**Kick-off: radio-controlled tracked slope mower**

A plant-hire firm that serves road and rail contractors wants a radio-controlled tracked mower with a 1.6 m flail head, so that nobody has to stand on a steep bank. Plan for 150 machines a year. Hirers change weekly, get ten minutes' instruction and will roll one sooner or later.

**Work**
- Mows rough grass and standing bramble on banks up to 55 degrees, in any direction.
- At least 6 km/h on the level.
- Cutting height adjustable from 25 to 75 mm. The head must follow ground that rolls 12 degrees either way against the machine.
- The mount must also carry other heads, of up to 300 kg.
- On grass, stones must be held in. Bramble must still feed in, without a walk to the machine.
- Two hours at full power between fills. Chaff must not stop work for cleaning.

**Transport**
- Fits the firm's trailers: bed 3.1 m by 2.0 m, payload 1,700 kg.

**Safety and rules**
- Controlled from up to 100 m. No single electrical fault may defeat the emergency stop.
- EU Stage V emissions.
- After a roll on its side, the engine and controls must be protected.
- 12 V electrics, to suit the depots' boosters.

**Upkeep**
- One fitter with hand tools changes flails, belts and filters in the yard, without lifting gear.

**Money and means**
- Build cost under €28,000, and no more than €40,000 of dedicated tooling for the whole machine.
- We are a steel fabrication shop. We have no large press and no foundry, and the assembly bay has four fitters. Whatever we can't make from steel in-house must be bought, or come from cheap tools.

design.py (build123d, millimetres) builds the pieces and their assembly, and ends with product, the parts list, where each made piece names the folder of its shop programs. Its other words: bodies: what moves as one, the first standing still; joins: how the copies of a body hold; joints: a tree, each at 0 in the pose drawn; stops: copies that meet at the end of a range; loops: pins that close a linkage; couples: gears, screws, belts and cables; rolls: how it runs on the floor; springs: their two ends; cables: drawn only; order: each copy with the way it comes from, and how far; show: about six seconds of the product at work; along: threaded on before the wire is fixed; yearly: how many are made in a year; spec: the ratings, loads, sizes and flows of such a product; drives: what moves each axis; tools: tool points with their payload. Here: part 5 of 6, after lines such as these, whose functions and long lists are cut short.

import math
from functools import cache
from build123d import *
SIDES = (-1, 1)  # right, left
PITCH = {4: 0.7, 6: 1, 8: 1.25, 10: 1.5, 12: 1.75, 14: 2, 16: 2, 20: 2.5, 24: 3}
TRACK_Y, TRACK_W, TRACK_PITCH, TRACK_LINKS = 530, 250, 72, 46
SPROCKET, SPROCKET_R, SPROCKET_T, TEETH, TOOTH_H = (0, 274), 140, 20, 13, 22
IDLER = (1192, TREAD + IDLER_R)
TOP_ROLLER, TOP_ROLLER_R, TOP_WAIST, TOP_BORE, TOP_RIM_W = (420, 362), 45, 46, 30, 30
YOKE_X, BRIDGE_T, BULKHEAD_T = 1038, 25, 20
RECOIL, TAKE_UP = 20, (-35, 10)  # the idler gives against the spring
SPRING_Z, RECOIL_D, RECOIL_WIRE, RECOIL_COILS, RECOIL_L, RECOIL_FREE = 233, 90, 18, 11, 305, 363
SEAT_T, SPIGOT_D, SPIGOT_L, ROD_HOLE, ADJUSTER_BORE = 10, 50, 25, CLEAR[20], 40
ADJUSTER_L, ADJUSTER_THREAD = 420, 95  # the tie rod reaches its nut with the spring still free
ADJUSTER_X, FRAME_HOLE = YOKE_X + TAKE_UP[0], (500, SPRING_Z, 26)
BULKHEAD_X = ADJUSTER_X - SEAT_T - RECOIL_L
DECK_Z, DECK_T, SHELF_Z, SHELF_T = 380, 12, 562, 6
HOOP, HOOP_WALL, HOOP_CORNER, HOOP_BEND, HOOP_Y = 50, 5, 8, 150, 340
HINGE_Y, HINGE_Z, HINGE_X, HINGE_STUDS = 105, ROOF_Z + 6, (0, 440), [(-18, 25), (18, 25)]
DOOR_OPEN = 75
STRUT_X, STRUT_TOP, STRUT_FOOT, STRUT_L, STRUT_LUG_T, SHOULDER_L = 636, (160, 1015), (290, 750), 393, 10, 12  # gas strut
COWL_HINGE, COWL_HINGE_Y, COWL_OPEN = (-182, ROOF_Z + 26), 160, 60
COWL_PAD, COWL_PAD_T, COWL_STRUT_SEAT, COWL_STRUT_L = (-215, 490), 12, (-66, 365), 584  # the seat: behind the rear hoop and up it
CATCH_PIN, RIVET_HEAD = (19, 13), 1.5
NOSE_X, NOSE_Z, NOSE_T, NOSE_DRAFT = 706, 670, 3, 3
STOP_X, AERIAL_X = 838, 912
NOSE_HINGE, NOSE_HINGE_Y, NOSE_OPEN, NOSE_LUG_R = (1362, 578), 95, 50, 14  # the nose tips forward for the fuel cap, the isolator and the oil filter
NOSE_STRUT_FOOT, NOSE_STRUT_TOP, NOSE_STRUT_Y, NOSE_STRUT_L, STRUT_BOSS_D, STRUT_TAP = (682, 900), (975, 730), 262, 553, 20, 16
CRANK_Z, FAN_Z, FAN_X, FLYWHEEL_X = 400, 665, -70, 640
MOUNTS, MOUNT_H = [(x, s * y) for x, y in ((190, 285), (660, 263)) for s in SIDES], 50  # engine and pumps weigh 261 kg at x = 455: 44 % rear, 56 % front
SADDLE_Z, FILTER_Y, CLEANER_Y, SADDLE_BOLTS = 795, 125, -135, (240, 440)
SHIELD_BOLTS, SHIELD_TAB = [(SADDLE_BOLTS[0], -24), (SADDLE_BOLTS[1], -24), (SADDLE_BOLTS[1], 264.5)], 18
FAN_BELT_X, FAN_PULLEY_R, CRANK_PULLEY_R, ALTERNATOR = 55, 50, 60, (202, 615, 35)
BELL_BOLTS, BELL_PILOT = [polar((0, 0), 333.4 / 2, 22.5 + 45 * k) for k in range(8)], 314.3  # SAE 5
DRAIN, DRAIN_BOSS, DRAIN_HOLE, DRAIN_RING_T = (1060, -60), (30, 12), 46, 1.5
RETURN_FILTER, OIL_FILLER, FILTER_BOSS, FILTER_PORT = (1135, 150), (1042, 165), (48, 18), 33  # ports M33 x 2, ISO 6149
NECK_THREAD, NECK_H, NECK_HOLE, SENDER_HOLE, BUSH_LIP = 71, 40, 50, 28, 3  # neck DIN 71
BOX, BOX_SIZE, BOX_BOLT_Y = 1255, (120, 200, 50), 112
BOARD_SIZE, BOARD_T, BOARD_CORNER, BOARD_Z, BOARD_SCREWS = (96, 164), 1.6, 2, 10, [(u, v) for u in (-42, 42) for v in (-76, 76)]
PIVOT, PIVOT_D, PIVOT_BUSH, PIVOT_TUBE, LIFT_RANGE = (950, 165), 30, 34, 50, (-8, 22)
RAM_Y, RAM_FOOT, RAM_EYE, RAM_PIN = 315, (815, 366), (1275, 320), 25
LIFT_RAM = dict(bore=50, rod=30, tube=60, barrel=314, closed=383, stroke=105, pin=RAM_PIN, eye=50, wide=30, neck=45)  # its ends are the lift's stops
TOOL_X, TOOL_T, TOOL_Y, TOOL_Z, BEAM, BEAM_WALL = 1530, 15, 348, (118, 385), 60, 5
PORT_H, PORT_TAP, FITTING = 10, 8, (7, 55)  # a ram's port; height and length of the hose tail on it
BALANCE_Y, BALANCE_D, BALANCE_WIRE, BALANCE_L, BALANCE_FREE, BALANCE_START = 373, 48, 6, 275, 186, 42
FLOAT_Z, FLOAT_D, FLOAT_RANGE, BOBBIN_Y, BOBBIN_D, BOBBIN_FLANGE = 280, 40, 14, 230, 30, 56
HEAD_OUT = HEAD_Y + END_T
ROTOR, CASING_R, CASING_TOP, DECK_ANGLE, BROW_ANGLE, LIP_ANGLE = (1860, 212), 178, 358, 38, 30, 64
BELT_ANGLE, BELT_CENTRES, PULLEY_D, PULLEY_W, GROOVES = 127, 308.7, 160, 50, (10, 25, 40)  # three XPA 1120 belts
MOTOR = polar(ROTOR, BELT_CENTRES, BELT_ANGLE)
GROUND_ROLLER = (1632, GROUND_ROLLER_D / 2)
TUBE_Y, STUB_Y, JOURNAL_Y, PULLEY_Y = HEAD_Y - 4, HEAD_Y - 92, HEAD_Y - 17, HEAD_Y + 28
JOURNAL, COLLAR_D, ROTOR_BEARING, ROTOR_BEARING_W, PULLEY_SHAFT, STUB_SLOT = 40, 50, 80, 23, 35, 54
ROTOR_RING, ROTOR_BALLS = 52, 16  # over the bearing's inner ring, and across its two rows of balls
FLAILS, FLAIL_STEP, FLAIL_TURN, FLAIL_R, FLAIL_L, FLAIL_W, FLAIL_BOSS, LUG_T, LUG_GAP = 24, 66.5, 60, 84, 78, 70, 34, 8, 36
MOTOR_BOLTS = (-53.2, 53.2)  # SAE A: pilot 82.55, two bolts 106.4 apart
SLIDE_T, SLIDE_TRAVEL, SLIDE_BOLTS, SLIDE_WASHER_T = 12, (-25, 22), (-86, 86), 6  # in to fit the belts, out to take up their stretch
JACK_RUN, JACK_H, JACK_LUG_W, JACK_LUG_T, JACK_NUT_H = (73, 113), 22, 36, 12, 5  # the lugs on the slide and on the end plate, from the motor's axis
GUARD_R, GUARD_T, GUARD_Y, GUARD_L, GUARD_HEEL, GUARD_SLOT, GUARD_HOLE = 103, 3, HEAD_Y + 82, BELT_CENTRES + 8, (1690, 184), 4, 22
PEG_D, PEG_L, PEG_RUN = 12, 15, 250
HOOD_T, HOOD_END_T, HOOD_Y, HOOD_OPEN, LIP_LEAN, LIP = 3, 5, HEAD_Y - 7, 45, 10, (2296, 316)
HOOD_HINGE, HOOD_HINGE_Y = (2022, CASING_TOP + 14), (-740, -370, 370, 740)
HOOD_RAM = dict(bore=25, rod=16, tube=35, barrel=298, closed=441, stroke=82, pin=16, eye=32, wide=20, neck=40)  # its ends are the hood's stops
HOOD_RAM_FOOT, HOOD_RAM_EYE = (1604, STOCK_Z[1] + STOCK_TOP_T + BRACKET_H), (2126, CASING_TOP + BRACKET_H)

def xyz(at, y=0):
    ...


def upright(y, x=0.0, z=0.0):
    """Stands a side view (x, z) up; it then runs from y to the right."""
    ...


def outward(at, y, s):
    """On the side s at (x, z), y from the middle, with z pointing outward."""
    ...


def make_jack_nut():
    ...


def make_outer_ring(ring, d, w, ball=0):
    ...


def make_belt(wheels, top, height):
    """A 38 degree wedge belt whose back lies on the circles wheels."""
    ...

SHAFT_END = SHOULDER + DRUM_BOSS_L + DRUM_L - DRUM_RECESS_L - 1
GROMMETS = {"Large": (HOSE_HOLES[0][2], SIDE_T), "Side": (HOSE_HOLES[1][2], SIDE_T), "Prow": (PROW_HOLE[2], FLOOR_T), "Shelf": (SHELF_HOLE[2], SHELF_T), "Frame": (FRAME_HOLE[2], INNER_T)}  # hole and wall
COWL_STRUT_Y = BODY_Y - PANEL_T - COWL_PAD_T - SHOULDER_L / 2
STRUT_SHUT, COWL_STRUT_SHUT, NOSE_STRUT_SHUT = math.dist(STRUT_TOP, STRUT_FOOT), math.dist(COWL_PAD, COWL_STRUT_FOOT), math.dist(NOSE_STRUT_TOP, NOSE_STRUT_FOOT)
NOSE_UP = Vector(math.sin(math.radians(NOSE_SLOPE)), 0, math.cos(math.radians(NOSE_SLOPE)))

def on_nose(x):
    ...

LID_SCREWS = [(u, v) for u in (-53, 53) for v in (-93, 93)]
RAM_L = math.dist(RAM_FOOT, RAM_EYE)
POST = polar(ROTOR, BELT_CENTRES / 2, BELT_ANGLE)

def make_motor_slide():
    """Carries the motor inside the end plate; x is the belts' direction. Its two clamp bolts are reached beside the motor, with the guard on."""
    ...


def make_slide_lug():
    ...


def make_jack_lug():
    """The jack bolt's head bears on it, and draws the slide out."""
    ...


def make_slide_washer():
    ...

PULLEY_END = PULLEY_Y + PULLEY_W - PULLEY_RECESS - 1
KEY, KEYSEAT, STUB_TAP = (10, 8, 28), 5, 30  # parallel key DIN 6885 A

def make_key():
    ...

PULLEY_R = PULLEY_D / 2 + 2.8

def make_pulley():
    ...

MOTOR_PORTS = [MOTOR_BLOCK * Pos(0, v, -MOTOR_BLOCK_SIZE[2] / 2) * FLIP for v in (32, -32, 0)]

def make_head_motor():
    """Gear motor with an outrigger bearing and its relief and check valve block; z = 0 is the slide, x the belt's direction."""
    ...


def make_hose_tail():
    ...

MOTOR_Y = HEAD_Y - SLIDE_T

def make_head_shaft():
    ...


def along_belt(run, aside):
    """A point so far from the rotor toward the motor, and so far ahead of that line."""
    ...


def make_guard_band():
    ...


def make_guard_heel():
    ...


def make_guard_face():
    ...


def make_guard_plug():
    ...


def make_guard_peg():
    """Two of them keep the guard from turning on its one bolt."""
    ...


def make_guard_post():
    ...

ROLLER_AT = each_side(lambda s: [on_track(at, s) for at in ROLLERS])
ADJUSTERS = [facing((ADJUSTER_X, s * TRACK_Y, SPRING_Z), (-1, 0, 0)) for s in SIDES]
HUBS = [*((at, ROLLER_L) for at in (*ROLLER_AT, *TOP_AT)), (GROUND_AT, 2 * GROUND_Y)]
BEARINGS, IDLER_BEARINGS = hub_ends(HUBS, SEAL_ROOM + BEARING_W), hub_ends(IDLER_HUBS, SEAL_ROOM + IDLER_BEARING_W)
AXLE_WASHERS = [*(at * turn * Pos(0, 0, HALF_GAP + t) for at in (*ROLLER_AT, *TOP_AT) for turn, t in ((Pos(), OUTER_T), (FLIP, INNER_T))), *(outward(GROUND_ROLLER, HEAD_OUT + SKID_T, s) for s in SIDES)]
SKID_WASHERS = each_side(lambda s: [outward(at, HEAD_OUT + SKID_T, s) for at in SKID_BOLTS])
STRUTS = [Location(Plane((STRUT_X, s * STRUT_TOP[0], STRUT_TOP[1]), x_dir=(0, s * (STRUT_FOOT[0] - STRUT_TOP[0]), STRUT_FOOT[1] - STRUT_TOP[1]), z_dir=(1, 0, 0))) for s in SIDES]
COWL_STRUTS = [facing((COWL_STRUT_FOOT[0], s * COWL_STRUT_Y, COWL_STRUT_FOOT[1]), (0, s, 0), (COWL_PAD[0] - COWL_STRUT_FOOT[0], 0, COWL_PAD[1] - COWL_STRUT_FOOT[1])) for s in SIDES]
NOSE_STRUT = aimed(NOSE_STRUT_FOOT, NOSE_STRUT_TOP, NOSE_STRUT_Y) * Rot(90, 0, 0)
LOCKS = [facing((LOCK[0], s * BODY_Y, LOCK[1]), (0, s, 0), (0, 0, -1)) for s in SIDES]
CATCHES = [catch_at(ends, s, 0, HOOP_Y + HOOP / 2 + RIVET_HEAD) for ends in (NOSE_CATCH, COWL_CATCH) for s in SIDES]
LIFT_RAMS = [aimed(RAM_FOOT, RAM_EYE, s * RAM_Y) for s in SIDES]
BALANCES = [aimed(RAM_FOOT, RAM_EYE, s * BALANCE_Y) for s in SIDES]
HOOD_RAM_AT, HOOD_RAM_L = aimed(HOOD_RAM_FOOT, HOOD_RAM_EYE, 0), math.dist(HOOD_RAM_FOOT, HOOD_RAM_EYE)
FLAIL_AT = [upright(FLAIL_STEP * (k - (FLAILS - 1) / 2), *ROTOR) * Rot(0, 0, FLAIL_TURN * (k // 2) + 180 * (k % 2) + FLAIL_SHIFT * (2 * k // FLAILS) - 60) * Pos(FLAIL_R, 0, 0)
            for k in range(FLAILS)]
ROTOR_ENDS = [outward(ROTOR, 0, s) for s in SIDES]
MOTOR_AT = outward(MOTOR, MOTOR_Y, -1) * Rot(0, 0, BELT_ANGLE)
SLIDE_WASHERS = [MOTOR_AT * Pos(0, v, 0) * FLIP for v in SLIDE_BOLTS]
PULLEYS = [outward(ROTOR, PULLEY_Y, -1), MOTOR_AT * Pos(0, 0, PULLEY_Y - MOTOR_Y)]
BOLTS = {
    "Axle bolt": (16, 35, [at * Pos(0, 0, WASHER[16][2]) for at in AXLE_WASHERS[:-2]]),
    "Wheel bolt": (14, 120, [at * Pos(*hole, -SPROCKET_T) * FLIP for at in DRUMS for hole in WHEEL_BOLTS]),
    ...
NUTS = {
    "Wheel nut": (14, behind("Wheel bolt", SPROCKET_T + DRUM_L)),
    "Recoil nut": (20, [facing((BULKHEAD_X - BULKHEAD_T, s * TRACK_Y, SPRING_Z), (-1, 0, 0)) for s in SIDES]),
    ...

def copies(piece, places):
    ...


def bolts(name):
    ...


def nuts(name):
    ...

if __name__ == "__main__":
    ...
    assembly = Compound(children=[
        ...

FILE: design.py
        *copies(make_outer_ring(ROTOR_RING, ROTOR_BEARING, ROTOR_BEARING_W, ROTOR_BALLS), [at * Pos(0, 0, JOURNAL_Y) for at in ROTOR_ENDS]),  # Rotor bearing outer ring
        ROTOR_ENDS[0] * Pos(PULLEY_SHAFT / 2 - KEYSEAT, 0, (PULLEY_Y + PULLEY_END) / 2) * Rot(0, 90, 0) * make_key(),  # Key-1
        *copies(make_pulley(), PULLEYS),  # Pulley
        *copies(make_belt([(*ROTOR, PULLEY_R), (*MOTOR, PULLEY_R)], 12.7, 10), [upright(-PULLEY_Y - z) for z in GROOVES]),  # Belt
        MOTOR_AT * make_head_motor(),  # Head motor-1
        MOTOR_AT * make_head_shaft(),  # Head motor shaft-1
        *copies(make_hose_tail(), [MOTOR_AT * port for port in MOTOR_PORTS]),  # Hose tail
        MOTOR_AT * make_motor_slide(),  # Motor slide-1
        MOTOR_AT * Pos(JACK_RUN[0], 0, 0) * Rot(0, 90, 0) * make_slide_lug(),  # Slide lug-1
        MOTOR_AT * Pos(JACK_RUN[1], 0, SLIDE_T) * Rot(0, 90, 0) * make_jack_lug(),  # Jack lug-1
        MOTOR_AT * Pos(JACK_RUN[0] + JACK_LUG_T, 0, -JACK_H) * Rot(0, 90, 0) * make_jack_nut(),  # Jack nut-1
        *copies(make_slide_washer(), SLIDE_WASHERS),  # Slide washer
        upright(-HEAD_OUT) * make_guard_band(),  # Guard band-1
        upright(-HEAD_OUT) * make_guard_heel(),  # Guard heel-1
        upright(-GUARD_Y) * make_guard_face(),  # Guard face-1
        outward(POST, HEAD_OUT, -1) * make_guard_post(),  # Guard post-1
        *copies(make_guard_peg(), [outward(along_belt(PEG_RUN, s * (GUARD_R - GUARD_T - PEG_D / 2 - 0.5)), HEAD_OUT, -1) for s in SIDES]),  # Guard peg
        outward(ROTOR, GUARD_Y + GUARD_T, -1) * make_guard_plug(),  # Guard plug-1

        *bolts("Axle bolt"),  # Axle bolt
        *bolts("Wheel bolt"),  # Wheel bolt
        *bolts("Wheel motor bolt"),  # Wheel motor bolt
        *bolts("Shaft bolt"),  # Shaft bolt
        *bolts("Hatch bolt"),  # Hatch bolt
        *bolts("Frame bolt"),  # Frame bolt
        *bolts("Belly bolt"),  # Belly bolt
        *bolts("Hoop bolt"),  # Hoop bolt
        *bolts("Roof bolt"),  # Roof bolt
        *bolts("Catch bolt"),  # Catch bolt
        *bolts("Keep bolt"),  # Keep bolt
        *bolts("Bell bolt"),  # Bell bolt
        *bolts("Pump bolt"),  # Pump bolt
        *bolts("Can bolt"),  # Can bolt
        *bolts("Cooler bolt"),  # Cooler bolt
        *bolts("Tank bolt"),  # Tank bolt
        *bolts("Prow bolt"),  # Prow bolt
        *bolts("Skirt bolt"),  # Skirt bolt
        *bolts("Shield bolt"),  # Shield bolt
        *bolts("Rest bolt"),  # Rest bolt
        *bolts("Valve bolt"),  # Valve bolt
        *bolts("Shelf bolt"),  # Shelf bolt
        *bolts("Strap bolt"),  # Strap bolt
        *bolts("Unit bolt"),  # Unit bolt
        *bolts("Keeper bolt"),  # Keeper bolt
        *bolts("Float bolt"),  # Float bolt
        *bolts("Bracket bolt"),  # Bracket bolt
        *bolts("Ram bolt"),  # Ram bolt
        *bolts("Hinge bolt"),  # Hinge bolt
        *bolts("Front flap bolt"),  # Front flap bolt
        *bolts("Rear flap bolt"),  # Rear flap bolt
        *bolts("Skid bolt"),  # Skid bolt
        *bolts("Roller bolt"),  # Roller bolt
        *bolts("Housing bolt"),  # Housing bolt
        *bolts("Flail bolt"),  # Flail bolt
        *bolts("Motor bolt"),  # Motor bolt
        *bolts("Slide bolt"),  # Slide bolt
        *bolts("Jack bolt"),  # Jack bolt
        *bolts("Guard bolt"),  # Guard bolt
        *nuts("Wheel nut"),  # Wheel nut
        *nuts("Recoil nut"),  # Recoil nut
        *nuts("Stud nut"),  # Stud nut
        *nuts("Keep nut"),  # Keep nut
        *nuts("Mount nut"),  # Mount nut
        *nuts("Tank nut"),  # Tank nut
        *nuts("Prow nut"),  # Prow nut
        *nuts("Ram nut"),  # Ram nut
        *nuts("Hinge nut"),  # Hinge nut
        *nuts("Flap nut"),  # Flap nut
        *nuts("Flail nut"),  # Flail nut
    ])

# ---------------------------------------------------------------- The product

RED, DARK, BLACK, HEAD_BLACK = "#d9281c paint", "#29302e paint", "#121314 paint", "#2c2c2e paint"
S355, S235, DC01, C45, WEAR = "structural steel S355", "mild steel S235", "steel DC01", "steel C45", "wear steel 450 HB"
MADE = {
    (S355, DARK): ["Side plate", "Floor", "Prow", "Deck", "Cross member", "Cross flange", "Ram lug", "Pivot tube", "Ledge", "Gusset", "Pedestal", "Short pedestal rib", "Long pedestal rib", "Hoop pad", "Coupling plate",
                   "Outer plate", "Inner plate", "Frame web", "Bulkhead", "Spring boss", "Guide", "Idler hub", "Idler disc", "Yoke leg", "Yoke bridge", "Lift arm", "Lift beam", "Tool plate", "Float pin", "Arm web"],
    (S235, DARK): ["Skirt", "Shelf", "Stop bar", "Frame roof", "Hatch", "Oil trough", "Oil tank wall", "Oil baffle", "Oil tank lid", "Valve boss", "Filter boss", "Drain boss", "Bell plate", "Belly cover",
                   "Skirt tab", "Shelf lug"],
    (C45, DARK): ["Drum"],
    (S355, BLACK): ["Front hoop", "Rear hoop", "Hoop foot", "Roof tab", "Strut lug", "Cowl strut lug", "Hoop lug", "Tank strap", "Battery strap", "Bracket foot", "Bracket cheek", "Hood cheek", "Skid",
                    "Roller tube", "Roller hub", "Rotor tube", "Drive stub", "Idle stub", "Rotor lug", "Balance weight", "Strut boss", "Bracket web"],
    (S355, HEAD_BLACK): ["Casing", "Casing beam", "Right end plate", "Left end plate", "Deflector", "Headstock plate", "Headstock rib", "Headstock top", "Stay", "Hinge lug", "Cowl lug", "Guard post",
                         "Guard peg", "Wear strip", "Bracket pad", "Hood beam", "Cowl pad", "Slot filler", "Motor slide", "Slide lug", "Jack lug"],
    (S235, HEAD_BLACK): ["Hood", "Hood end", "Guard band", "Guard heel", "Guard face"],
    (DC01, RED): ["Roof", "Right door", "Left door", "Nose rim", "Nose sole", "Chin", "Nose cheek"],
    (S235, RED): ["Door lug", "Nose lug", "Nose strut lug"],
    (DC01, HEAD_BLACK): ["Cowl", "Cowl back"],
    (DC01, BLACK): ["Roof screen", "Door screen", "Back screen", "Cowl screen", "Top screen", "Shoulder screen"],
    (S355, "zinc steel"): ["End washer", "Spacer", "Idler spacer", "Rotor sleeve", "Keeper", "Bobbin", "Front strip", "Rear strip", "Bearing housing"],
    (S235, "yellow zinc steel"): ["Hose rest"],
    (C45, "zinc steel"): ["Ram pin"],
    ("alloy steel 42CrMo4", "zinc steel"): ["Pivot shaft"],
    (C45, "blackened steel"): ["Track roller", "Top roller", "Pulley"],
    ("hardened shaft steel", "bright steel"): ["Roller axle", "Idler axle", "Roller shaft"],
    (WEAR, BLACK): ["Sprocket"],
    (S355, "#101112 paint"): ["Skid shoe", "Skid rib"],
    ("spring steel", BLACK): ["Recoil spring"],
    ("spring steel", "zinc steel"): ["Balance spring"],
    ("stainless steel 304", "polished stainless steel"): ["Exhaust hood"],
    ("stainless steel 304", "stainless steel"): ["Heat shield"],
    ("ASA", "#d9281c plastic"): ["Nose"],
    ("PC", "#0a0a0b plastic"): ["Light band"],
    ("HDPE", "black plastic"): ["Fuel tank"],
    ("rubber NR", "black rubber"): ["Front flap", "Rear flap"],
    ("foam", "black rubber"): ["Battery pad"],
    ("FR4", "green"): ["Controller board"],
}


def thread(male, d, start, end, pitch=None):
    return {"male": male, "d": d, "pitch": pitch or PITCH[d], "from": list(start), "to": list(end)}


def tapped(d, places, z, depth):
    return [thread(False, d, (u, v, z), (u, v, z - depth)) for u, v in places]


def ram_ports(ram):
    top = ram["tube"] / 2 + PORT_H
    return [thread(False, 12, (x, 0, top), (x, 0, top - PORT_TAP), 1.5) for x in (ram["neck"] + 25, ram["barrel"] - 35)]


def unit(name, material, finish, grams, *threads, **more):
    return {"bought": name, "material": material, "finish": finish, "grams": grams, **({"threads": list(threads)} if threads else {}), **more}


ENGINE = "diesel engine, 3 cylinders, 1.6 l, Stage V, 27.5 kW at 3000 rpm, SAE 5 housing, 12 V 55 A alternator, reversing fan pitched by oil at 20 bar"
PUMPS = "pump stack SAE B: tandem piston pump 2 x 14 cc with four 12 V proportional coils and 20 bar charge pump, gear pumps 21 cc and 4 cc, 250 bar"
WHEEL_MOTOR = "orbital hydraulic motor 315 cc, 250 bar, with spring-applied disc brake and taper roller bearings, keyed shaft 40"
HEAD_MOTOR = "hydraulic gear motor 19 cc, 250 bar, SAE A, with outrigger bearing, relief and check valve, keyed shaft 35"
LIFT_CYLINDER = "welded double-acting hydraulic cylinder, bore 50, rod 30, stroke 105, 383 between pins, side ports, 180 bar"
HOOD_CYLINDER = "welded double-acting hydraulic cylinder, bore 25, rod 16, stroke 82 with stop tube, 441 between pins, side ports, 180 bar"
ADJUSTER = "hydraulic track adjuster, bore 40, stroke 45, 200 bar, with spring flange, tie rod M20, check and bleed valve"
STRUT, COWL_STRUT, NOSE_SPRING = (f"gas spring with eyes 8/18, {length} long, {force} N" for length, force in ((STRUT_L, 300), (COWL_STRUT_L, 120), (NOSE_STRUT_L, 60)))
CATCH = "rubber draw catch with bracket, 400 N"
STOP = "mushroom emergency stop switch 22/40, IP67, latching, two NC contacts"
HINGE, CAM_LOCK = "stainless hinge 60 x 76 with M6 studs", "cam lock 19, cam 35"
CASE, AERIAL = "die-cast enclosure IP67, 200 x 120 x 54, with four cable glands", "dome aerial 434 MHz, M16 stud"
ROTOR_BEARING_NAME, IDLER_BEARING_NAME = "self-aligning ball bearing 2208 2RS C3, 40 x 80 x 23", "ball bearing 6305-2RS, 25 x 62 x 17"
BOUGHT = {
    "Track": unit(f"rubber track belt {TRACK_W} x {TRACK_PITCH} x {TRACK_LINKS}, endless, with steel cords and core bars", "rubber", "#2a2624 rubber", 62000),
    "Wheel motor": unit(WHEEL_MOTOR, "cast iron", BLACK, 29000),
    "Wheel motor shaft": unit(WHEEL_MOTOR, "steel", "bright steel", 3600, *tapped(12, [(0, 0)], SHAFT_END, 26)),
    "Bearing inner ring": {"bought": "BEARING 6205"},  # all are 6205-2RS, greased for life between two rubber seals
    "Bearing outer ring": {"bought": "BEARING 6205"},
    "Idler bearing inner ring": unit(IDLER_BEARING_NAME, "bearing steel 100Cr6", "bright steel", 70),
    "Idler bearing outer ring": unit(IDLER_BEARING_NAME, "bearing steel 100Cr6", "bright steel", 160),
    "Seal": unit("rotary shaft seal 32 x 52 x 7, type AS, nbr", "rubber", "black rubber", 18),
    "Idler seal": unit("rotary shaft seal 32 x 62 x 7, type AS, nbr", "rubber", "black rubber", 28),
    "Axle shim": unit("shim ring 17 x 24 x 1, steel, DIN 988", "steel", "bright steel", 2),
    "Axle washer": {"bought": "ISO7089 M16"},
    "Skid washer": {"bought": "ISO7089 M10"},
    "Tank packer": {"bought": "ISO7089 M10"},
    "Strap washer": {"bought": "ISO7089 M6"},
    "Slide washer": unit("heavy washer M12 DIN 7349, 13 x 30 x 6, hardened", "steel", "zinc steel", 27),
    **{f"{where} grommet": unit(f"rubber edge trim for a wall of {t}, closed to a grommet of {d}", "rubber", "black rubber", round(d / 3)) for where, (d, t) in GROMMETS.items()},
    "Set screw": {"bought": "ISO4026 M6x20"},
    "Adjuster barrel": unit(ADJUSTER, "steel", BLACK, 4200, thread(True, 20, (0, 0, ADJUSTER_L - ADJUSTER_THREAD), (0, 0, ADJUSTER_L))),
    "Adjuster ram": unit(ADJUSTER, "steel", "chrome", 450, thread(True, 12, (0, 0, TAKE_UP[0]), (0, 0, TAKE_UP[0] - BRIDGE_T))),
    "Gas strut tube": unit(STRUT, "steel", BLACK, 150),
    "Gas strut rod": unit(STRUT, "steel", "chrome", 105),
    "Cowl strut tube": unit(COWL_STRUT, "steel", BLACK, 170),
    "Cowl strut rod": unit(COWL_STRUT, "steel", "chrome", 160),
    "Nose strut tube": unit(NOSE_SPRING, "steel", BLACK, 190),
    "Nose strut rod": unit(NOSE_SPRING, "steel", "chrome", 130),
    "Shoulder screw": unit("shoulder screw 8 x 12, M6, ISO 7379, 12.9", "steel", "blackened steel", 12, thread(True, 6, (0, 0, -2.6), (0, 0, -11))),
    "Lock washer": unit("wedge-lock washer pair M12, DIN 25201", "steel", "zinc steel", 3),
    "Hinge roof leaf": unit(HINGE, "stainless steel", "stainless steel", 90, *(thread(True, 6, (u, v, -6), (u, v, -18)) for u, v in HINGE_STUDS)),
    "Hinge door leaf": unit(HINGE, "stainless steel", "stainless steel", 80, *(thread(True, 6, (u, -v, -6), (u, -v, -18)) for u, v in HINGE_STUDS)),
    "Handle": unit("flush pull 90 x 40, push-in", "pa6", "chrome", 25),
    "Lock barrel": unit(CAM_LOCK, "zinc", "black", 18, thread(True, 19, (0, 0, 0), (0, 0, -5.5), 1)),
    "Lock plug": unit(CAM_LOCK, "zinc", "black", 10),
    "Lock ring": unit(CAM_LOCK, "steel", "zinc steel", 4, thread(False, 19, (0, 0, 3), (0, 0, 0), 1)),
    "Lock cam": unit(CAM_LOCK, "steel", "zinc steel", 14),
    "Rivet nut": unit("blind rivet nut M6, flat head, sheet 3-5.5, steel", "steel", "zinc steel", 4, thread(False, 6, (0, 0, -HOOP_WALL - 1.7), (0, 0, -HOOP_WALL - 8.2)), set=True),
    "Catch base": unit(CATCH, "steel", "blackened steel", 30),
    "Nose catch": unit(CATCH, "rubber", "black rubber", 14),
    "Cowl catch": unit(CATCH, "rubber", "black rubber", 32),
    "Catch keep": unit("forked keep for a rubber draw catch", "steel", "blackened steel", 70),
    "Right lamp": unit("flexible LED running light, right, 12 V 4 W, self-adhesive", "silicone", "white plastic", 45),
    "Left lamp": unit("flexible LED running light, left, 12 V 4 W, self-adhesive", "silicone", "white plastic", 45),
    "Stop button body": unit(STOP, "pa6", "yellow plastic", 14, thread(True, 22, (0, 0, -13), (0, 0, -0.5), 1.5)),
    "Stop button head": unit(STOP, "pa6", "red plastic", 14),
    "Stop button contacts": unit(STOP, "pa6", "grey plastic", 32, thread(False, 22, (0, 0, -13), (0, 0, -NOSE_T), 1.5)),
    "Aerial": unit(AERIAL, "ABS", "black plastic", 80, thread(True, 16, (0, 0, -16), (0, 0, 0), 1.5)),
    "Aerial nut": unit("lock nut M16 x 1.5", "brass", "nickel", 8, thread(False, 16, (0, 0, 0), (0, 0, 5), 1.5)),
    "Engine": unit(ENGINE, "cast iron", "#3b3e40 paint", 148000, *(thread(False, 10, (FLYWHEEL_X, y, z), (FLYWHEEL_X - 22, y, z)) for y, z in BELL_BOLTS),
                   *tapped(10, [(x, y) for x in SADDLE_BOLTS for y in (FILTER_Y + 100, CLEANER_Y - 95)], SADDLE_Z - CRANK_Z, 14), *tapped(8, SHIELD_BOLTS, SADDLE_Z - CRANK_Z, 14)),
    "Crankshaft": unit(ENGINE, "steel", "bright steel", 34000),
    "Fan": unit(ENGINE, "pa6", "black plastic", 4200),
    "Alternator pulley": unit(ENGINE, "steel", "zinc steel", 760),
    "Fan belt": unit("V-belt XPA 1060", "rubber", "black rubber", 115),

    "Engine mount": unit("fail-safe rubber mount 75 x 50, two studs M12, travel limited to 3", "steel", "black rubber", 490, thread(True, 12, (0, 0, 0), (0, 0, -DECK_T - 8)), thread(True, 12, (0, 0, MOUNT_H), (0, 0, MOUNT_H + 30))),
    "Pumps": unit(PUMPS, "cast iron", BLACK, 42000),
    "Pump shaft": unit(PUMPS, "steel", "bright steel", 2800),
    "Exhaust filter": unit("diesel particulate filter and silencer with tailpipe", "stainless steel", "stainless steel", 16000),
    "Air cleaner": unit("cyclone air cleaner, 6 inch", "PP", "black plastic", 2400),
    "Cooler": unit("radiator and oil cooler with fan shroud, 30 kW, filled", "aluminium", "#1a1a1a paint", 34000),
    "Valve block": unit("valve block, seven 12 V 18 W solenoid valves, with float, relief, load-holding and flow-control valves, and a 20 bar gallery for brakes and fan", "aluminium", "aluminium", 6500),
    "Return filter": unit("return-line oil filter 90 l/min, element changed from the top, stud M33 x 2 with its O-ring", "aluminium", "white paint", 1300,
                          thread(True, FILTER_PORT, (0, 0, 0), (0, 0, -FILTER_BOSS[1]), 2)),
    "Oil filler": unit("oil filler cap with roll-over breather and dipstick, stud M33 x 2 with its O-ring", "pa6", "black plastic", 170, thread(True, FILTER_PORT, (0, 0, 0), (0, 0, -FILTER_BOSS[1]), 2)),
    "Drain plug": unit("screw plug DIN908 M16x1.5, steel, hexagon socket 8", S235, "zinc steel", 22, thread(True, 16, (0, 0, -1.5), (0, 0, -12), 1.5)),
    "Drain ring": unit("flat sealing ring DIN 7603 16 x 20 x 1.5, copper, for M16", "copper", "copper", 1.5),
    "Suction pipe": unit("weld-in suction pipe 42.4 x 2.6 with a 90 degree bend", "steel", DARK, 760),
    "Ram fitting": unit("banjo hose fitting M12 x 1.5 with its hollow bolt and seals", "steel", "zinc steel", 85, thread(True, 12, (0, 0, 0), (0, 0, 1 - PORT_TAP), 1.5)),
    "Hose tail": unit("swivel hose fitting with stud M22 x 1.5 and O-ring", "steel", "zinc steel", 260, thread(True, 22, (0, 0, 0), (0, 0, -12), 1.5)),
    "Coupling": unit("flat-face quick coupling 3/4 inch ISO 16028, pair, with banjo and hose tail", "steel", "zinc steel", 1300, thread(True, 24, (0, 0, 0), (0, 0, -12), 1.5)),
    "Filler neck": unit("spin-weld filler neck DIN 71", "HDPE", "black plastic", 65, thread(True, NECK_THREAD, (0, 0, NECK_H), (0, 0, 8), 6)),
    "Fuel cap": unit("screw cap DIN 71 with nitrile gasket and roll-over vent", "pa6", "black plastic", 90, thread(False, NECK_THREAD, (0, 0, -1), (0, 0, -28), 6)),
    "Sender bush": unit("fuel tank bush, nitrile rubber, hole 28, stem 20", "rubber", "black rubber", 8),
    "Fuel sender": unit("barbed fuel pick-up with return and level sender, stem 20", "pa6", "grey plastic", 140),
    "Battery": unit("sealed lead-acid battery 12 V 70 Ah, case L3", "PP", "black plastic", 20000),
    "Control box": unit(CASE, "aluminium", "grey paint", 620, *tapped(4, BOARD_SCREWS, BOARD_Z, 8), *tapped(4, LID_SCREWS, BOX_SIZE[2], 14)),
    "Control box lid": unit(CASE, "aluminium", "grey paint", 250),
    "Board screw": {"bought": "ISO4762 M4x8"},
    "Lid screw": {"bought": "ISO4762 M4x12"},
    "Receiver": unit("radio receiver 434 MHz, 150 m, CAN, two safety relays, 12 V 3 W, IP67", "pa6", "yellow plastic", 450),
    "Isolator": unit("battery isolator 12 V 250 A with removable key and 20 A branch fuse, IP67", "pa6", "red plastic", 300),
    "Pivot bush": unit("flanged composite bush 30 x 34 x 26, flange 42", "steel", "zinc steel", 46),
    "Float bush": unit("flanged composite bush 40 x 44 x 26, flange 53", "steel", "zinc steel", 62),
    "Lift ram barrel": unit(LIFT_CYLINDER, "steel", DARK, 3500, *ram_ports(LIFT_RAM)),
    "Lift ram rod": unit(LIFT_CYLINDER, "steel", "chrome", 2440),
    "Hood ram barrel": unit(HOOD_CYLINDER, "steel", BLACK, 1320, *ram_ports(HOOD_RAM)),
    "Hood ram rod": unit(HOOD_CYLINDER, "steel", "chrome", 630),
    "Roll pin": unit("slotted spring pin ISO 8752 6 x 36", "spring steel", "blackened steel", 5),
    "Spring eye": unit("long chain link 8 x 52", "steel", "zinc steel", 65),
    "Spring chain": unit("chain 8 x 32, five links", "steel", "zinc steel", 210),
    "Flail": unit("forged hammer flail 70 wide, bore 12.5, hardened", "boron steel", "blackened steel", 560),
    "Rotor bearing inner ring": unit(ROTOR_BEARING_NAME, "bearing steel 100Cr6", "bright steel", 160),
    "Rotor bearing outer ring": unit(ROTOR_BEARING_NAME, "bearing steel 100Cr6", "bright steel", 340),
    "Shim": unit("support ring 63 x 80 x 3, steel, DIN 988", "steel", "bright steel", 45),
    "Bore circlip": unit("bore circlip DIN 472 80 x 2.5, groove 83.5 x 2.65", "spring steel", "blackened spring steel", 24),
    "Shaft circlip": unit("shaft circlip DIN 471 40 x 1.75, groove 37.5 x 1.85", "spring steel", "blackened spring steel", 6),
    "Rotor seal": unit("rotary shaft seal 50 x 80 x 8, type AS, nbr", "rubber", "black rubber", 45),
    "Bearing cap": unit("sealing end cap 80 x 8, nbr on steel", "rubber", "black rubber", 40),
    "Guard plug": unit("hole plug 22 mm, flat head 26.5, panel 0.8 to 3.2", "pa6", "black plastic", 2),
    "Key": unit("parallel key DIN 6885 A 10 x 8 x 28", "steel", "bright steel", 16),
    "Belt": unit("V-belt XPA 1120", "rubber", "black rubber", 120),
    "Head motor": unit(HEAD_MOTOR, "cast iron", "#171a21 paint", 14000, *tapped(12, [(0, v) for v in MOTOR_BOLTS], 0, 14),
                       *(thread(False, 22, port.position, (port * Pos(0, 0, -14)).position, 1.5) for port in MOTOR_PORTS)),
    "Head motor shaft": unit(HEAD_MOTOR, "steel", "bright steel", 2600, *tapped(12, [(0, 0)], PULLEY_END - MOTOR_Y, 26)),
}
PIECES = {
    **{name: {"folder": name.lower().replace(" ", "_"), "material": material, "finish": finish} for (material, finish), names in MADE.items() for name in names},
    **BOUGHT,
    **{name: {"bought": f"ISO4017 M{d}x{length}"} for name, (d, length, _) in BOLTS.items()},
    "Jack nut": {"bought": "ISO4035 M10"},
    **{name: {"bought": f"ISO7040 M{d}"} for name, (d, _) in NUTS.items()},
}
PIECES["Yoke bridge"]["threads"] = tapped(12, [(0, SPRING_Z)], BRIDGE_T, BRIDGE_T)
PIECES["Filter boss"]["threads"] = [thread(False, FILTER_PORT, (0, 0, FILTER_BOSS[1]), (0, 0, 0), 2)]
PIECES["Drain boss"]["threads"] = [thread(False, 16, (0, 0, 0), (0, 0, DRAIN_BOSS[1]), 1.5)]
# The flails swing on a plain shank, not on a thread.
PIECES["Flail bolt"] = unit("flail bolt M12 x 70, class 10.9, plain shank 50", "steel", "zinc steel", 78, thread(True, 12, (0, 0, -50), (0, 0, -70)))


def of(piece, *numbers):
    return [f"{piece}-{k}" for k in numbers]


def first(count, *pieces, start=1):
    return [copy for piece in pieces for copy in of(piece, *range(start, start + count))]


def whole(*fasteners):
    return [copy for name in fasteners for copy in first(len({**BOLTS, **NUTS}[name][-1]), name)]


def both_ends(piece, hub):
    """The two bearing rings, seals or spacers of a hub, or another pair of copies, counted from 1."""
    return of(piece, 2 * hub - 1, 2 * hub)


def way_of(place, axis=(0, 0, 1)):
    return [round(c, 5) + 0.0 for c in (place * Pos(*axis)).position - place.position]


HANDS = [("right", -1, 1), ("left", 1, 2)]  # name, side, number of the copy
BOTTOM_ROLLERS, GROUND_HUB = len(ROLLER_AT), len(HUBS)
UP, DOWN, AHEAD, BEHIND, LEFT, RIGHT = [0, 0, 1], [0, 0, -1], [1, 0, 0], [-1, 0, 0], [0, 1, 0], [0, -1, 0]

BODIES = {
    "frame": ["Floor-1"],
    "cowl": [*first(1, "Cowl", "Cowl back", "Back screen", "Top screen"), *first(2, "Cowl screen", "Shoulder screen", "Cowl lug", "Cowl pad"),
             *first(2, "Catch keep", "Keep bolt", "Keep nut", start=3), *of("Shoulder screw", 7, 8)],
    "nose": [*first(1, "Nose", "Light band", "Right lamp", "Left lamp", "Nose rim", "Nose sole", "Chin", "Nose strut lug", "Stop button body", "Stop button contacts", "Aerial", "Aerial nut"),
             *first(2, "Nose cheek", "Nose lug", "Catch keep", "Keep bolt", "Keep nut"), "Shoulder screw-10"],
    "nose strut": ["Nose strut tube-1"],
    "nose strut rod": ["Nose strut rod-1"],
    "lift frame": [*first(4, "Lift arm", "Arm web", "Rest bolt"), *first(1, "Lift beam", "Tool plate", "Float pin", "Pivot shaft"), *first(3, "Keeper", "Keeper bolt", start=3), *first(2, "Ram pin", "Roll pin", start=3),
                   *first(2, "Spring chain", "Hose rest")],
    "head": [*first(1, "Casing", "Casing beam", "Right end plate", "Left end plate", "Deflector", "Headstock plate", "Headstock top", "Stay", "Float bush", "Bracket foot", "Ram bolt", "Ram nut", "Rear flap", "Rear strip",
                    "Roller shaft", "Head motor", "Guard band", "Guard heel", "Guard face", "Guard post", "Guard plug", "Bracket pad", "Bracket web", "Motor slide", "Slide lug", "Jack lug", "Jack nut", "Rotor seal", "Bearing cap"),
             *first(2, "Slot filler", "Bore circlip", "Slide washer"), *first(3, "Hose tail"), *first(len(SKID_WASHERS), "Skid washer"), f"Axle shim-{GROUND_HUB}", *both_ends("Axle washer", GROUND_HUB),
             *first(2, "Bracket bolt", "Wear strip", "Shim", "Guard peg"), *first(2, "Bobbin", "Bracket cheek", "Skid", "Skid shoe", "Bearing housing", "Rotor bearing outer ring"), *first(3, "Belt"), *first(4, "Skid rib", "Headstock rib", "Hinge lug", "Hinge bolt", "Hinge nut"),
             *both_ends("Bearing inner ring", GROUND_HUB), *both_ends("Spacer", GROUND_HUB),
             *whole("Float bolt", "Rear flap bolt", "Skid bolt", "Roller bolt", "Housing bolt", "Motor bolt", "Slide bolt", "Jack bolt", "Guard bolt")],
    "rotor": [*first(1, "Rotor tube", "Drive stub", "Idle stub", "Key", "Pulley", "Rotor sleeve", "Shaft circlip"), *first(2 * FLAILS, "Rotor lug"), *first(4, "Balance weight"), *first(2, "Rotor bearing inner ring"),
              "End washer-3", "Lock washer-3", "Shaft bolt-3", *whole("Flail bolt", "Flail nut")],
    "motor shaft": ["Head motor shaft-1", "Pulley-2", "End washer-4", "Lock washer-4", "Shaft bolt-4"],
    "hood": [*first(1, "Hood", "Hood beam", "Front flap", "Front strip"), *first(2, "Hood end", "Hood cheek"), *first(4, "Hinge lug", start=5), *first(1, "Bracket foot", "Bracket pad", "Ram bolt", "Ram nut", start=2),
             *of("Bracket bolt", 3, 4), *whole("Front flap bolt", "Flap nut")],
    "hood barrel": ["Hood ram barrel-1", *both_ends("Ram fitting", 3)],
    "hood rod": ["Hood ram rod-1"],
    "ground roller": ["Roller tube-1", *first(2, "Roller hub"), *both_ends("Bearing outer ring", GROUND_HUB), *both_ends("Seal", GROUND_HUB)],
    "crank": ["Crankshaft-1", "Pump shaft-1"],
    "fan": ["Fan-1"],
    "alternator": ["Alternator pulley-1"],
    "stop button": ["Stop button head-1"],
    **{f"flail {k}": of("Flail", k) for k in range(1, FLAILS + 1)},
    **{f"roller {k}": [*of("Track roller", k), *both_ends("Bearing outer ring", k), *both_ends("Seal", k)] for k in range(1, BOTTOM_ROLLERS + 1)},
}


def hinge(name, on, at, axis, moves=None, **more):
    return {"name": name, "type": "hinge", "on": on, "moves": moves or name, "at": list(at), "axis": list(axis), **more}


def slide(name, on, at, axis, span, moves=None, **more):
    return {**hinge(name, on, at, axis, moves, range=list(span), **more), "type": "slide"}


def stroke(ram, length):
    """How far a ram that is drawn so long goes in and out."""
    return ram["closed"] - length, ram["closed"] + ram["stroke"] - length


JOINTS = [
    hinge("lift", "frame", xyz(PIVOT), RIGHT, "lift frame", range=list(LIFT_RANGE)),
    # At work the ground sets the float, and the head rolls 14 degrees either way with the lift down
    hinge("float", "lift frame", (TOOL_X, 0, FLOAT_Z), AHEAD, "head", range=[-FLOAT_RANGE, FLOAT_RANGE], holds_by="load", after={"lift": 16}),
    hinge("rotor", "head", xyz(ROTOR), RIGHT),
    hinge("motor shaft", "head", xyz(MOTOR, -MOTOR_Y), RIGHT),
    hinge("hood", "head", xyz(HOOD_HINGE), RIGHT, range=[0, HOOD_OPEN]),
    hinge("hood barrel", "head", xyz(HOOD_RAM_FOOT), RIGHT, range=[-5, 20]),
    slide("hood rod", "hood barrel", xyz(HOOD_RAM_EYE), way_of(HOOD_RAM_AT, AHEAD), stroke(HOOD_RAM, HOOD_RAM_L)),
    hinge("ground roller", "head", xyz(GROUND_ROLLER), LEFT),
    hinge("crank", "frame", (0, 0, CRANK_Z), AHEAD),
    hinge("fan", "frame", (0, 0, FAN_Z), AHEAD),
    hinge("alternator", "frame", (0, *ALTERNATOR[:2]), AHEAD),
    hinge("cowl", "frame", xyz(COWL_HINGE), LEFT, range=[0, COWL_OPEN], after={f"{hand} cowl catch": 90 for hand, _, _ in HANDS}, holds_by=["Cowl strut tube-1", "Cowl strut rod-1"]),
    hinge("nose", "frame", xyz(NOSE_HINGE), LEFT, range=[0, NOSE_OPEN], after={f"{hand} nose catch": 90 for hand, _, _ in HANDS}, holds_by=["Nose strut tube-1", "Nose strut rod-1"]),
    hinge("nose strut", "frame", NOSE_STRUT.position, RIGHT, range=[-5, 45]),
    slide("nose strut rod", "nose strut", NOSE_STRUT.position, way_of(NOSE_STRUT, AHEAD), (-10, NOSE_STRUT_L - NOSE_STRUT_SHUT)),
    slide("stop button", "nose", on_nose(STOP_X).position, NOSE_UP, (0, 5), holds_by=["Stop button head-1", "Stop button body-1"]),
    *(hinge(f"flail {k}", "rotor", at.position, RIGHT, slack=True) for k, at in enumerate(FLAIL_AT, 1)),
    *(hinge(f"roller {k}", "frame", at.position, LEFT) for k, at in enumerate(ROLLER_AT, 1)),
]
LOOPS = [{"between": ["hood rod", "hood"], "at": xyz(HOOD_RAM_EYE), "axis": RIGHT}, {"between": ["nose strut rod", "nose"], "at": xyz(NOSE_STRUT_TOP, NOSE_STRUT_Y), "axis": RIGHT}]
STOPS = [{"joint": "float", "at": s * FLOAT_RANGE, "between": ["Bobbin-1", "Tool plate-1"]} for s in SIDES]
STOPS += [{"joint": panel.lower(), "at": end, "between": [f"{panel} strut rod-1", f"{panel} strut tube-1"]} for panel, end in (("Cowl", COWL_OPEN), ("Nose", NOSE_OPEN))]
COUPLES = [{"follows": "motor shaft", "drive": "rotor", "between": ["Pulley-2", "Pulley-1"], "belt": "Belt-1"},
           {"follows": "fan", "drive": "crank", "between": ["Fan-1", "Crankshaft-1"], "belt": "Fan belt-1"},
           {"follows": "alternator", "drive": "crank", "between": ["Alternator pulley-1", "Crankshaft-1"], "belt": "Fan belt-1"}]
SPRINGS = []

# At 3000 rpm and 250 bar. Each track: 14 cc into 315 cc, 125 rpm, 7 km/h and 1100 N m; 55 degrees ask 856. Rotor: 21 cc into 19 cc less leakage, 3000 rpm and 65 N m.
# Lift at 180 bar: two annuli of 12.6 cm2 on an arm of 185. Hood, relieved at 100 bar: an annulus of 2.9 cm2 on an arm of 74. Flow-control valves set the speed of both.
# The lift's down valve opens the rams' rod sides to the tank; held open, it lets the head ride on its roller. Straight up more than 45 degrees the lift is held, and the head keeps the carrier from rearing.
DRIVES = [
    {"joint": "crank", "by": ["Engine-1", "Crankshaft-1"], "rated": 88, "peak": 105, "speed": 18000},
    {"joint": "lift", "by": ["Lift ram barrel-1", "Lift ram rod-1"], "rated": 7000, "peak": 8400, "speed": 9, "brake": True},
    {"joint": "rotor", "by": ["Head motor-1", "Head motor shaft-1"], "rated": 55, "peak": 65, "speed": 18000},
    {"joint": "hood", "by": ["Hood ram barrel-1", "Hood ram rod-1"], "rated": 180, "peak": 215, "speed": 25, "brake": True},
]

for hand, s, n in HANDS:
    y = s * TRACK_Y
    BODIES |= {
        f"{hand} sprocket": [*first(1, "Wheel motor shaft", "Sprocket", "Drum", "End washer", "Lock washer", "Shaft bolt", start=n), *first(5, "Wheel bolt", "Wheel nut", start=5 * n - 4)],
        f"{hand} adjuster": first(1, "Adjuster barrel", "Recoil nut", start=n),
        f"{hand} yoke": [*of("Yoke leg", n, n + 2), *of("Set screw", n, n + 2), *first(1, "Yoke bridge", "Adjuster ram", "Idler axle", start=n), *both_ends("Idler spacer", n), *both_ends("Idler bearing inner ring", n)],
        f"{hand} idler": [*first(1, "Idler hub", "Idler disc", start=n), *both_ends("Idler bearing outer ring", n), *both_ends("Idler seal", n)],
        f"{hand} top roller": [f"Top roller-{n}", *both_ends("Bearing outer ring", BOTTOM_ROLLERS + n), *both_ends("Seal", BOTTOM_ROLLERS + n)],
        f"{hand} barrel": [f"Lift ram barrel-{n}", *both_ends("Ram fitting", n)],
        f"{hand} rod": of("Lift ram rod", n),
        f"{hand} door": [f"{hand.title()} door-1", *first(1, "Door screen", "Door lug", "Shoulder screw", "Handle", "Lock barrel", "Lock ring", start=n), *both_ends("Hinge door leaf", n), *first(4, "Stud nut", start=4 * n + 5)],
        f"{hand} lock": first(1, "Lock plug", "Lock cam", start=n),
        f"{hand} strut": of("Gas strut tube", n),
        f"{hand} strut rod": of("Gas strut rod", n),
        f"{hand} cowl strut": of("Cowl strut tube", n),
        f"{hand} cowl strut rod": of("Cowl strut rod", n),
        f"{hand} nose catch": of("Nose catch", n),
        f"{hand} cowl catch": of("Cowl catch", n),
    }
    JOINTS += [
        hinge(f"{hand} track", "frame", xyz(SPROCKET, y), LEFT, f"{hand} sprocket"),
        slide(f"{hand} recoil", "frame", ADJUSTERS[n - 1].position, AHEAD, (-RECOIL, 0), f"{hand} adjuster"),
        slide(f"{hand} take-up", f"{hand} adjuster", ADJUSTERS[n - 1].position, AHEAD, TAKE_UP, f"{hand} yoke", holds_by=[f"Adjuster barrel-{n}", f"Adjuster ram-{n}"]),
        hinge(f"{hand} idler", f"{hand} yoke", xyz(IDLER, y), LEFT),
        hinge(f"{hand} top roller", "frame", xyz(TOP_ROLLER, y), LEFT),
        hinge(f"{hand} barrel", "frame", xyz(RAM_FOOT, s * RAM_Y), RIGHT, range=[-10, 20]),
        slide(f"{hand} rod", f"{hand} barrel", xyz(RAM_EYE, s * RAM_Y), way_of(LIFT_RAMS[n - 1], AHEAD), stroke(LIFT_RAM, RAM_L)),
        hinge(f"{hand} door", "frame", (0, s * HINGE_Y, HINGE_Z), (s, 0, 0), range=[0, DOOR_OPEN], after={f"{hand} lock": 90}, holds_by=[f"Gas strut tube-{n}", f"Gas strut rod-{n}"]),
        hinge(f"{hand} lock", f"{hand} door", LOCKS[n - 1].position, (0, s, 0), range=[0, 90], holds_by=[f"Lock plug-{n}", f"Lock barrel-{n}"]),
        hinge(f"{hand} strut", f"{hand} door", STRUTS[n - 1].position, (s, 0, 0), range=[-90, 10]),
        slide(f"{hand} strut rod", f"{hand} strut", STRUTS[n - 1].position, way_of(STRUTS[n - 1], AHEAD), (-10, STRUT_L - STRUT_SHUT)),
        hinge(f"{hand} cowl strut", "frame", COWL_STRUTS[n - 1].position, LEFT, range=[-5, 85]),
        slide(f"{hand} cowl strut rod", f"{hand} cowl strut", COWL_STRUTS[n - 1].position, way_of(COWL_STRUTS[n - 1], AHEAD), (-10, COWL_STRUT_L - COWL_STRUT_SHUT)),
        *(hinge(f"{hand} {panel} catch", "frame", (CATCHES[k - 1] * Pos(CATCH_PIN[0], 0, CATCH_PIN[1])).position, way_of(CATCHES[k - 1], RIGHT), range=[0, 90],
                holds_by=[f"{panel.title()} catch-{n}", f"Catch keep-{k}"]) for panel, k in (("nose", n), ("cowl", n + 2))),
    ]
    LOOPS += [{"between": [f"{hand} rod", "lift frame"], "at": xyz(RAM_EYE, s * RAM_Y), "axis": RIGHT},
              {"between": [f"{hand} strut rod", "frame"], "at": [STRUT_X, s * STRUT_FOOT[0], STRUT_FOOT[1]], "axis": AHEAD},
              {"between": [f"{hand} cowl strut rod", "cowl"], "at": xyz(COWL_PAD, s * COWL_STRUT_Y), "axis": LEFT}]
    STOPS += [{"joint": f"{hand} recoil", "at": -RECOIL, "between": [f"Adjuster barrel-{n}", f"Spring boss-{n}"]},
              {"joint": f"{hand} recoil", "at": 0, "between": [f"Recoil nut-{n}", f"Spring boss-{n}"]},
              *({"joint": f"{hand} take-up", "at": end, "between": [f"Adjuster ram-{n}", f"Adjuster barrel-{n}"]} for end in TAKE_UP),
              {"joint": f"{hand} door", "at": DOOR_OPEN, "between": [f"Gas strut rod-{n}", f"Gas strut tube-{n}"]}]
    wheels = [(f"{hand} idler", f"Idler disc-{n}"), (f"{hand} top roller", f"Top roller-{n}"), *((f"roller {k}", f"Track roller-{k}") for k in range(4 * n - 3, 4 * n + 1))]
    COUPLES += [{"follows": joint, "drive": f"{hand} track", "between": [wheel, f"Sprocket-{n}"], "belt": f"Track-{n}"} for joint, wheel in wheels]
    SPRINGS += [{"copy": f"Recoil spring-{n}", "from": ["frame", [BULKHEAD_X, y, SPRING_Z]], "to": [f"{hand} adjuster", [ADJUSTER_X - SEAT_T, y, SPRING_Z]]},
                {"copy": f"Balance spring-{n}", "from": ["frame", list((BALANCES[n - 1] * Pos(BALANCE_START, 0, 0)).position)],
                 "to": ["lift frame", list((BALANCES[n - 1] * Pos(BALANCE_START + BALANCE_L, 0, 0)).position)]}]
    DRIVES += [{"joint": f"{hand} track", "by": [f"Wheel motor-{n}", f"Wheel motor shaft-{n}"], "rated": 920, "peak": 1100, "speed": 750, "brake": True}]


def joined(how, base, *others):
    return [[copy, base, how] for group in others for copy in ([group] if isinstance(group, str) else group)]


JOINS = [
    *joined("weld", "Floor-1", first(2, "Side plate"), "Prow-1"),
    *joined("weld", "Side plate-1", "Coupling plate-1"),
    *joined("weld", "Shelf-1", first(4, "Stop bar"), first(2, "Shelf lug")),
    *joined("press", "Pivot tube-1", first(2, "Pivot bush")),
    *joined("weld", "Oil trough-1", "Oil tank wall-1", "Oil baffle-1", "Oil tank lid-1", "Drain boss-1"),
    *joined("weld", "Oil tank lid-1", "Oil tank wall-1", first(2, "Valve boss", "Filter boss"), "Suction pipe-1"),
    *joined("weld", "Fuel tank-1", "Filler neck-1"),
    *joined("press", "Sender bush-1", "Fuel tank-1", "Fuel sender-1"),
    *joined("weld", "Front hoop-1", of("Hoop foot", 1, 2), "Roof tab-2", first(2, "Strut lug"), "Strut boss-1", of("Skirt tab", 3, 4)),
    *joined("stake", "Front hoop-1", of("Rivet nut", 1, 2)),
    *joined("stake", "Rear hoop-1", of("Rivet nut", 3, 4)),
    *joined("weld", "Rear hoop-1", of("Hoop foot", 3, 4), "Roof tab-1", first(2, "Hoop lug", "Cowl strut lug")),
    *joined("weld", "Roof-1", "Roof screen-1", "Exhaust hood-1"),
    *joined("weld", "Cowl-1", "Cowl back-1", "Top screen-1", first(2, "Cowl screen", "Shoulder screen", "Cowl lug", "Cowl pad")),
    *joined("weld", "Cowl back-1", "Back screen-1"),
    *joined("weld", "Nose sole-1", "Nose rim-1", "Chin-1", first(2, "Nose cheek"), "Nose strut lug-1"),
    *joined("weld", "Chin-1", first(2, "Nose lug")),
    *joined("glue", "Battery strap-1", "Battery pad-1"),
    *joined("glue", "Nose-1", "Nose rim-1", "Light band-1"),
    *joined("glue", "Light band-1", "Right lamp-1", "Left lamp-1"),
    *joined("weld", "Tool plate-1", first(4, "Lift arm"), "Lift beam-1", "Float pin-1"),
    *joined("weld", "Lift beam-1", first(2, "Lift arm")),
    *joined("weld", "Keeper-5", "Pivot shaft-1"),
    *([f"{piece}-{k}", f"Ram pin-{k}", how] for k in range(1, 5) for piece, how in (("Keeper", "weld"), ("Roll pin", "press"))),
    *joined("weld", "Casing-1", "Right end plate-1", "Left end plate-1", "Headstock top-1", first(4, "Headstock rib", "Hinge lug")),
    *joined("weld", "Casing beam-1", "Casing-1", "Right end plate-1", "Left end plate-1"),
    *joined("weld", "Headstock plate-1", first(4, "Headstock rib"), "Headstock top-1", first(2, "Wear strip")),
    *joined("weld", "Headstock top-1", "Bracket pad-1"),
    *joined("weld", "Stay-1", "Headstock top-1", "Right end plate-1"),
    *joined("weld", "Right end plate-1", "Deflector-1", "Guard post-1", first(2, "Guard peg"), "Jack lug-1"),
    *joined("weld", "Motor slide-1", "Slide lug-1"),
    *joined("snap", "Guard face-1", "Guard plug-1"),
    *joined("weld", "Guard face-1", "Guard band-1", "Guard heel-1"),
    *joined("press", "Headstock plate-1", "Float bush-1"),
    *joined("weld", "Bracket foot-1", first(2, "Bracket cheek")),
    *joined("weld", "Bracket web-1", first(2, "Bracket cheek")),
    *joined("weld", "Bracket foot-2", first(2, "Hood cheek")),
    *joined("weld", "Hood-1", first(2, "Hood end"), first(4, "Hinge lug", start=5), "Hood beam-1", "Bracket pad-2"),
    *joined("weld", "Hood beam-1", "Bracket pad-2"),
    *joined("weld", "Roller tube-1", first(2, "Roller hub")),
    *joined("weld", "Rotor tube-1", "Drive stub-1", "Idle stub-1", first(2 * FLAILS, "Rotor lug"), first(4, "Balance weight")),
    *joined("press", "Drive stub-1", "Rotor bearing inner ring-1"),
    *joined("press", "Idle stub-1", "Rotor bearing inner ring-2"),
    *joined("snap", "Idle stub-1", "Shaft circlip-1"),
    *joined("press", "Bearing housing-1", "Rotor seal-1"),
    *joined("press", "Bearing housing-2", "Bearing cap-1"),
    *(join for k, roller in enumerate([*first(BOTTOM_ROLLERS, "Track roller"), *first(2, "Top roller")], 1) for join in joined("press", roller, both_ends("Bearing outer ring", k), both_ends("Seal", k))),
]
for hand, s, n in HANDS:
    JOINS += [
        *joined("weld", f"Side plate-{n}", first(2, "Cross member"), "Prow-1", "Pivot tube-1", first(1, "Deck", "Ledge", "Gusset", start=n)),
        *joined("weld", f"Deck-{n}", first(1, "Skirt", "Gusset", "Short pedestal rib", "Long pedestal rib", start=n), of("Pedestal", n, n + 2), of("Ram lug", n, n + 2)),
        *joined("weld", f"Hoop pad-{n}", of("Pedestal", n, n + 2)),
        *joined("weld", f"Pedestal-{n + 2}", first(1, "Skirt tab", "Short pedestal rib", "Long pedestal rib", start=n)),
        *(join for arm in of("Lift arm", n, n + 2) for join in joined("weld", arm, of("Arm web", n, n + 2))),
        *joined("snap", f"Bearing housing-{n}", of("Bore circlip", n)),
        *joined("weld", "Cross member-1", of("Cross flange", n)),
        *joined("weld", "Cross member-2", of("Cross flange", n + 2), of("Ram lug", n, n + 2)),
        *joined("weld", f"Inner plate-{n}", first(1, "Frame web", "Bulkhead", "Guide", "Frame roof", start=n)),
        *joined("weld", f"Outer plate-{n}", first(1, "Frame web", "Bulkhead", "Frame roof", start=n), of("Guide", n + 2)),
        *joined("weld", f"Bulkhead-{n}", of("Spring boss", n)),
        *joined("weld", f"Yoke bridge-{n}", of("Yoke leg", n, n + 2)),
        *joined("weld", f"Idler hub-{n}", of("Idler disc", n)),
        *joined("press", f"Idler hub-{n}", both_ends("Idler bearing outer ring", n), both_ends("Idler seal", n)),
        *joined("weld", f"{hand.title()} door-1", first(1, "Door screen", "Door lug", start=n)),
        *joined("snap", f"{hand.title()} door-1", of("Handle", n)),
        *joined("weld", f"Skid-{n}", of("Skid shoe", n), both_ends("Skid rib", n)),
        *joined("weld", f"Skid shoe-{n}", both_ends("Skid rib", n)),
        *joined("press", f"Roller hub-{n}", first(1, "Bearing outer ring", "Seal", start=2 * GROUND_HUB - 2 + n)),
        *joined("linked", f"Ram pin-{n}", of("Spring eye", n)),
        *joined("linked", f"Ram pin-{n + 2}", of("Spring chain", n)),
    ]


# ---------------------------------------------------------------- Order of assembly


def put(what, way=None, travel=100):
    return {"put": [what] if isinstance(what, str) else what, **({"from": list(way), "travel": travel} if way else {})}


def wound(*belts):
    """Endless belts and tracks are laid over their wheels, with the adjuster bled or the motor slid in"""
    return {"put": list(belts), "in_place": "wound"}


def aside(name, steps, way=None, travel=100):
    """Builds a group on the bench, then puts it on."""
    return [{"group": name, "steps": steps}, put(f"@{name}", way, travel)]


def from_sides(piece, travel=100, start=1):
    return [put(f"{piece}-{start + n - 1}", (0, s, 0), travel) for _, s, n in HANDS]


def driven(name, start=1, count=None):
    """Steps that drive these bolts or nuts along their axes."""
    *size, places = {**BOLTS, **NUTS}[name]
    ways = {}
    for k, place in list(enumerate(places, 1))[start - 1:][:count]:
        ways.setdefault(tuple(way_of(place)), []).append(f"{name}-{k}")
    return [put(names, way, size[-1] + 12) for way, names in ways.items()]


def hub_steps(hub, axle):
    """Bearings, seals, axle and spacers of one of HUBS."""
    ends = [(k, way_of(BEARINGS[k - 1])) for k in (2 * hub - 1, 2 * hub)]
    steps = [step for k, way in ends for step in (put(first(1, "Bearing inner ring", "Bearing outer ring", start=k), way, 40), put(f"Seal-{k}", way, 20))]
    return [*steps, put(axle, LEFT, 2 * HUBS[hub - 1][1]), *(put(f"Spacer-{k}", way, 50) for k, way in ends)]


def axle_steps(hub, way):
    """The shim that fills the gap at an axle's end, and the washers for its bolts."""
    return [put(f"Axle shim-{hub}", way, 60), *(put(f"Axle washer-{k}", way_of(AXLE_WASHERS[k - 1]), 10) for k in (2 * hub - 1, 2 * hub))]


CHASSIS = [
    put("Floor-1"), *from_sides("Side plate"), put(first(2, "Cross member"), LEFT, 900), put("Pivot tube-1", LEFT, 700), put("Prow-1", UP, 500), put(first(4, "Ram lug"), UP, 400),
    *from_sides("Cross flange"), *from_sides("Cross flange", start=3), put(first(2, "Deck"), UP, 250), put(first(2, "Skirt", "Gusset"), UP, 250), put(first(4, "Pedestal"), UP, 250),
    put(first(2, "Short pedestal rib", "Long pedestal rib"), UP, 250), put(first(2, "Skirt tab"), AHEAD, 60), put(first(2, "Hoop pad"), UP), put(first(2, "Ledge"), UP), put("Coupling plate-1", RIGHT, 200), *from_sides("Pivot bush", 50),
    put("Large grommet-1", RIGHT, 14), *from_sides("Side grommet", 14), put("Prow grommet-1", AHEAD, 14), put(first(2, "Belly cover"), DOWN), *driven("Belly bolt"),
]


def track_unit(hand, s, n):
    out = (0, s, 0)
    steps = [
        put(f"Inner plate-{n}"), put(first(1, "Frame web", "Bulkhead", "Guide", start=n), out, 250), put(f"Spring boss-{n}", BEHIND, 60),
        *aside(f"{hand} outer plate", [put(f"Outer plate-{n}"), put(f"Guide-{n + 2}", (0, -s, 0))], out), put(f"Frame roof-{n}", UP, 200), put(f"Frame grommet-{n}", (0, -s, 0), 22),
        put(first(1, "Wheel motor", "Wheel motor shaft", start=n), out, 520), *driven("Wheel motor bolt", 4 * n - 3, 4),
        *aside(f"{hand} sprocket", [put(f"Drum-{n}"), put(f"Sprocket-{n}", (0, -s, 0), 80), *driven("Wheel bolt", 5 * n - 4, 5), *driven("Wheel nut", 5 * n - 4, 5)], out, 200),
        put(f"End washer-{n}", out), put(f"Lock washer-{n}", out), *driven("Shaft bolt", n, 1),
    ]
    for k in range(4 * n - 3, 4 * n + 1):
        steps += [*aside(f"roller {k}", [put(f"Track roller-{k}"), *hub_steps(k, f"Roller axle-{k}")], DOWN, 200), *axle_steps(k, DOWN), *driven("Axle bolt", 2 * k - 1, 2)]
    top = BOTTOM_ROLLERS + n
    steps += [*aside(f"{hand} top roller", [put(f"Top roller-{n}"), *hub_steps(top, f"Roller axle-{top}")], UP, 150), *axle_steps(top, UP), *driven("Axle bolt", 2 * top - 1, 2)]
    idler = [put(f"Idler hub-{n}"), put(f"Idler disc-{n}", out)]
    for k in (2 * n - 1, 2 * n):
        end = way_of(IDLER_BEARINGS[k - 1])
        idler += [put(first(1, "Idler bearing inner ring", "Idler bearing outer ring", start=k), end, 40), put(f"Idler seal-{k}", end, 20), put(f"Idler spacer-{k}", end, 30)]
    yoke = [put(f"Yoke bridge-{n}"), put(of("Yoke leg", n, n + 2), DOWN), *aside(f"{hand} idler", idler, AHEAD, 200), put(f"Idler axle-{n}", out, 220),
            put(of("Set screw", n, n + 2), AHEAD, 30), put(first(1, "Adjuster barrel", "Adjuster ram", start=n), BEHIND, 40), put(f"Recoil spring-{n}", BEHIND, 450)]
    steps += [*aside(f"{hand} tensioner", yoke, AHEAD, 700), {"put": [f"Recoil nut-{n}"], "path": [[-120, 0, 0], [0, 0, -250]]}, put(f"Hatch-{n}", out), *driven("Hatch bolt", 2 * n - 1, 2)]
    return [*aside(f"{hand} track unit", steps, out, 400), *driven("Frame bolt", 8 * n - 7, 8), wound(f"Track-{n}")]
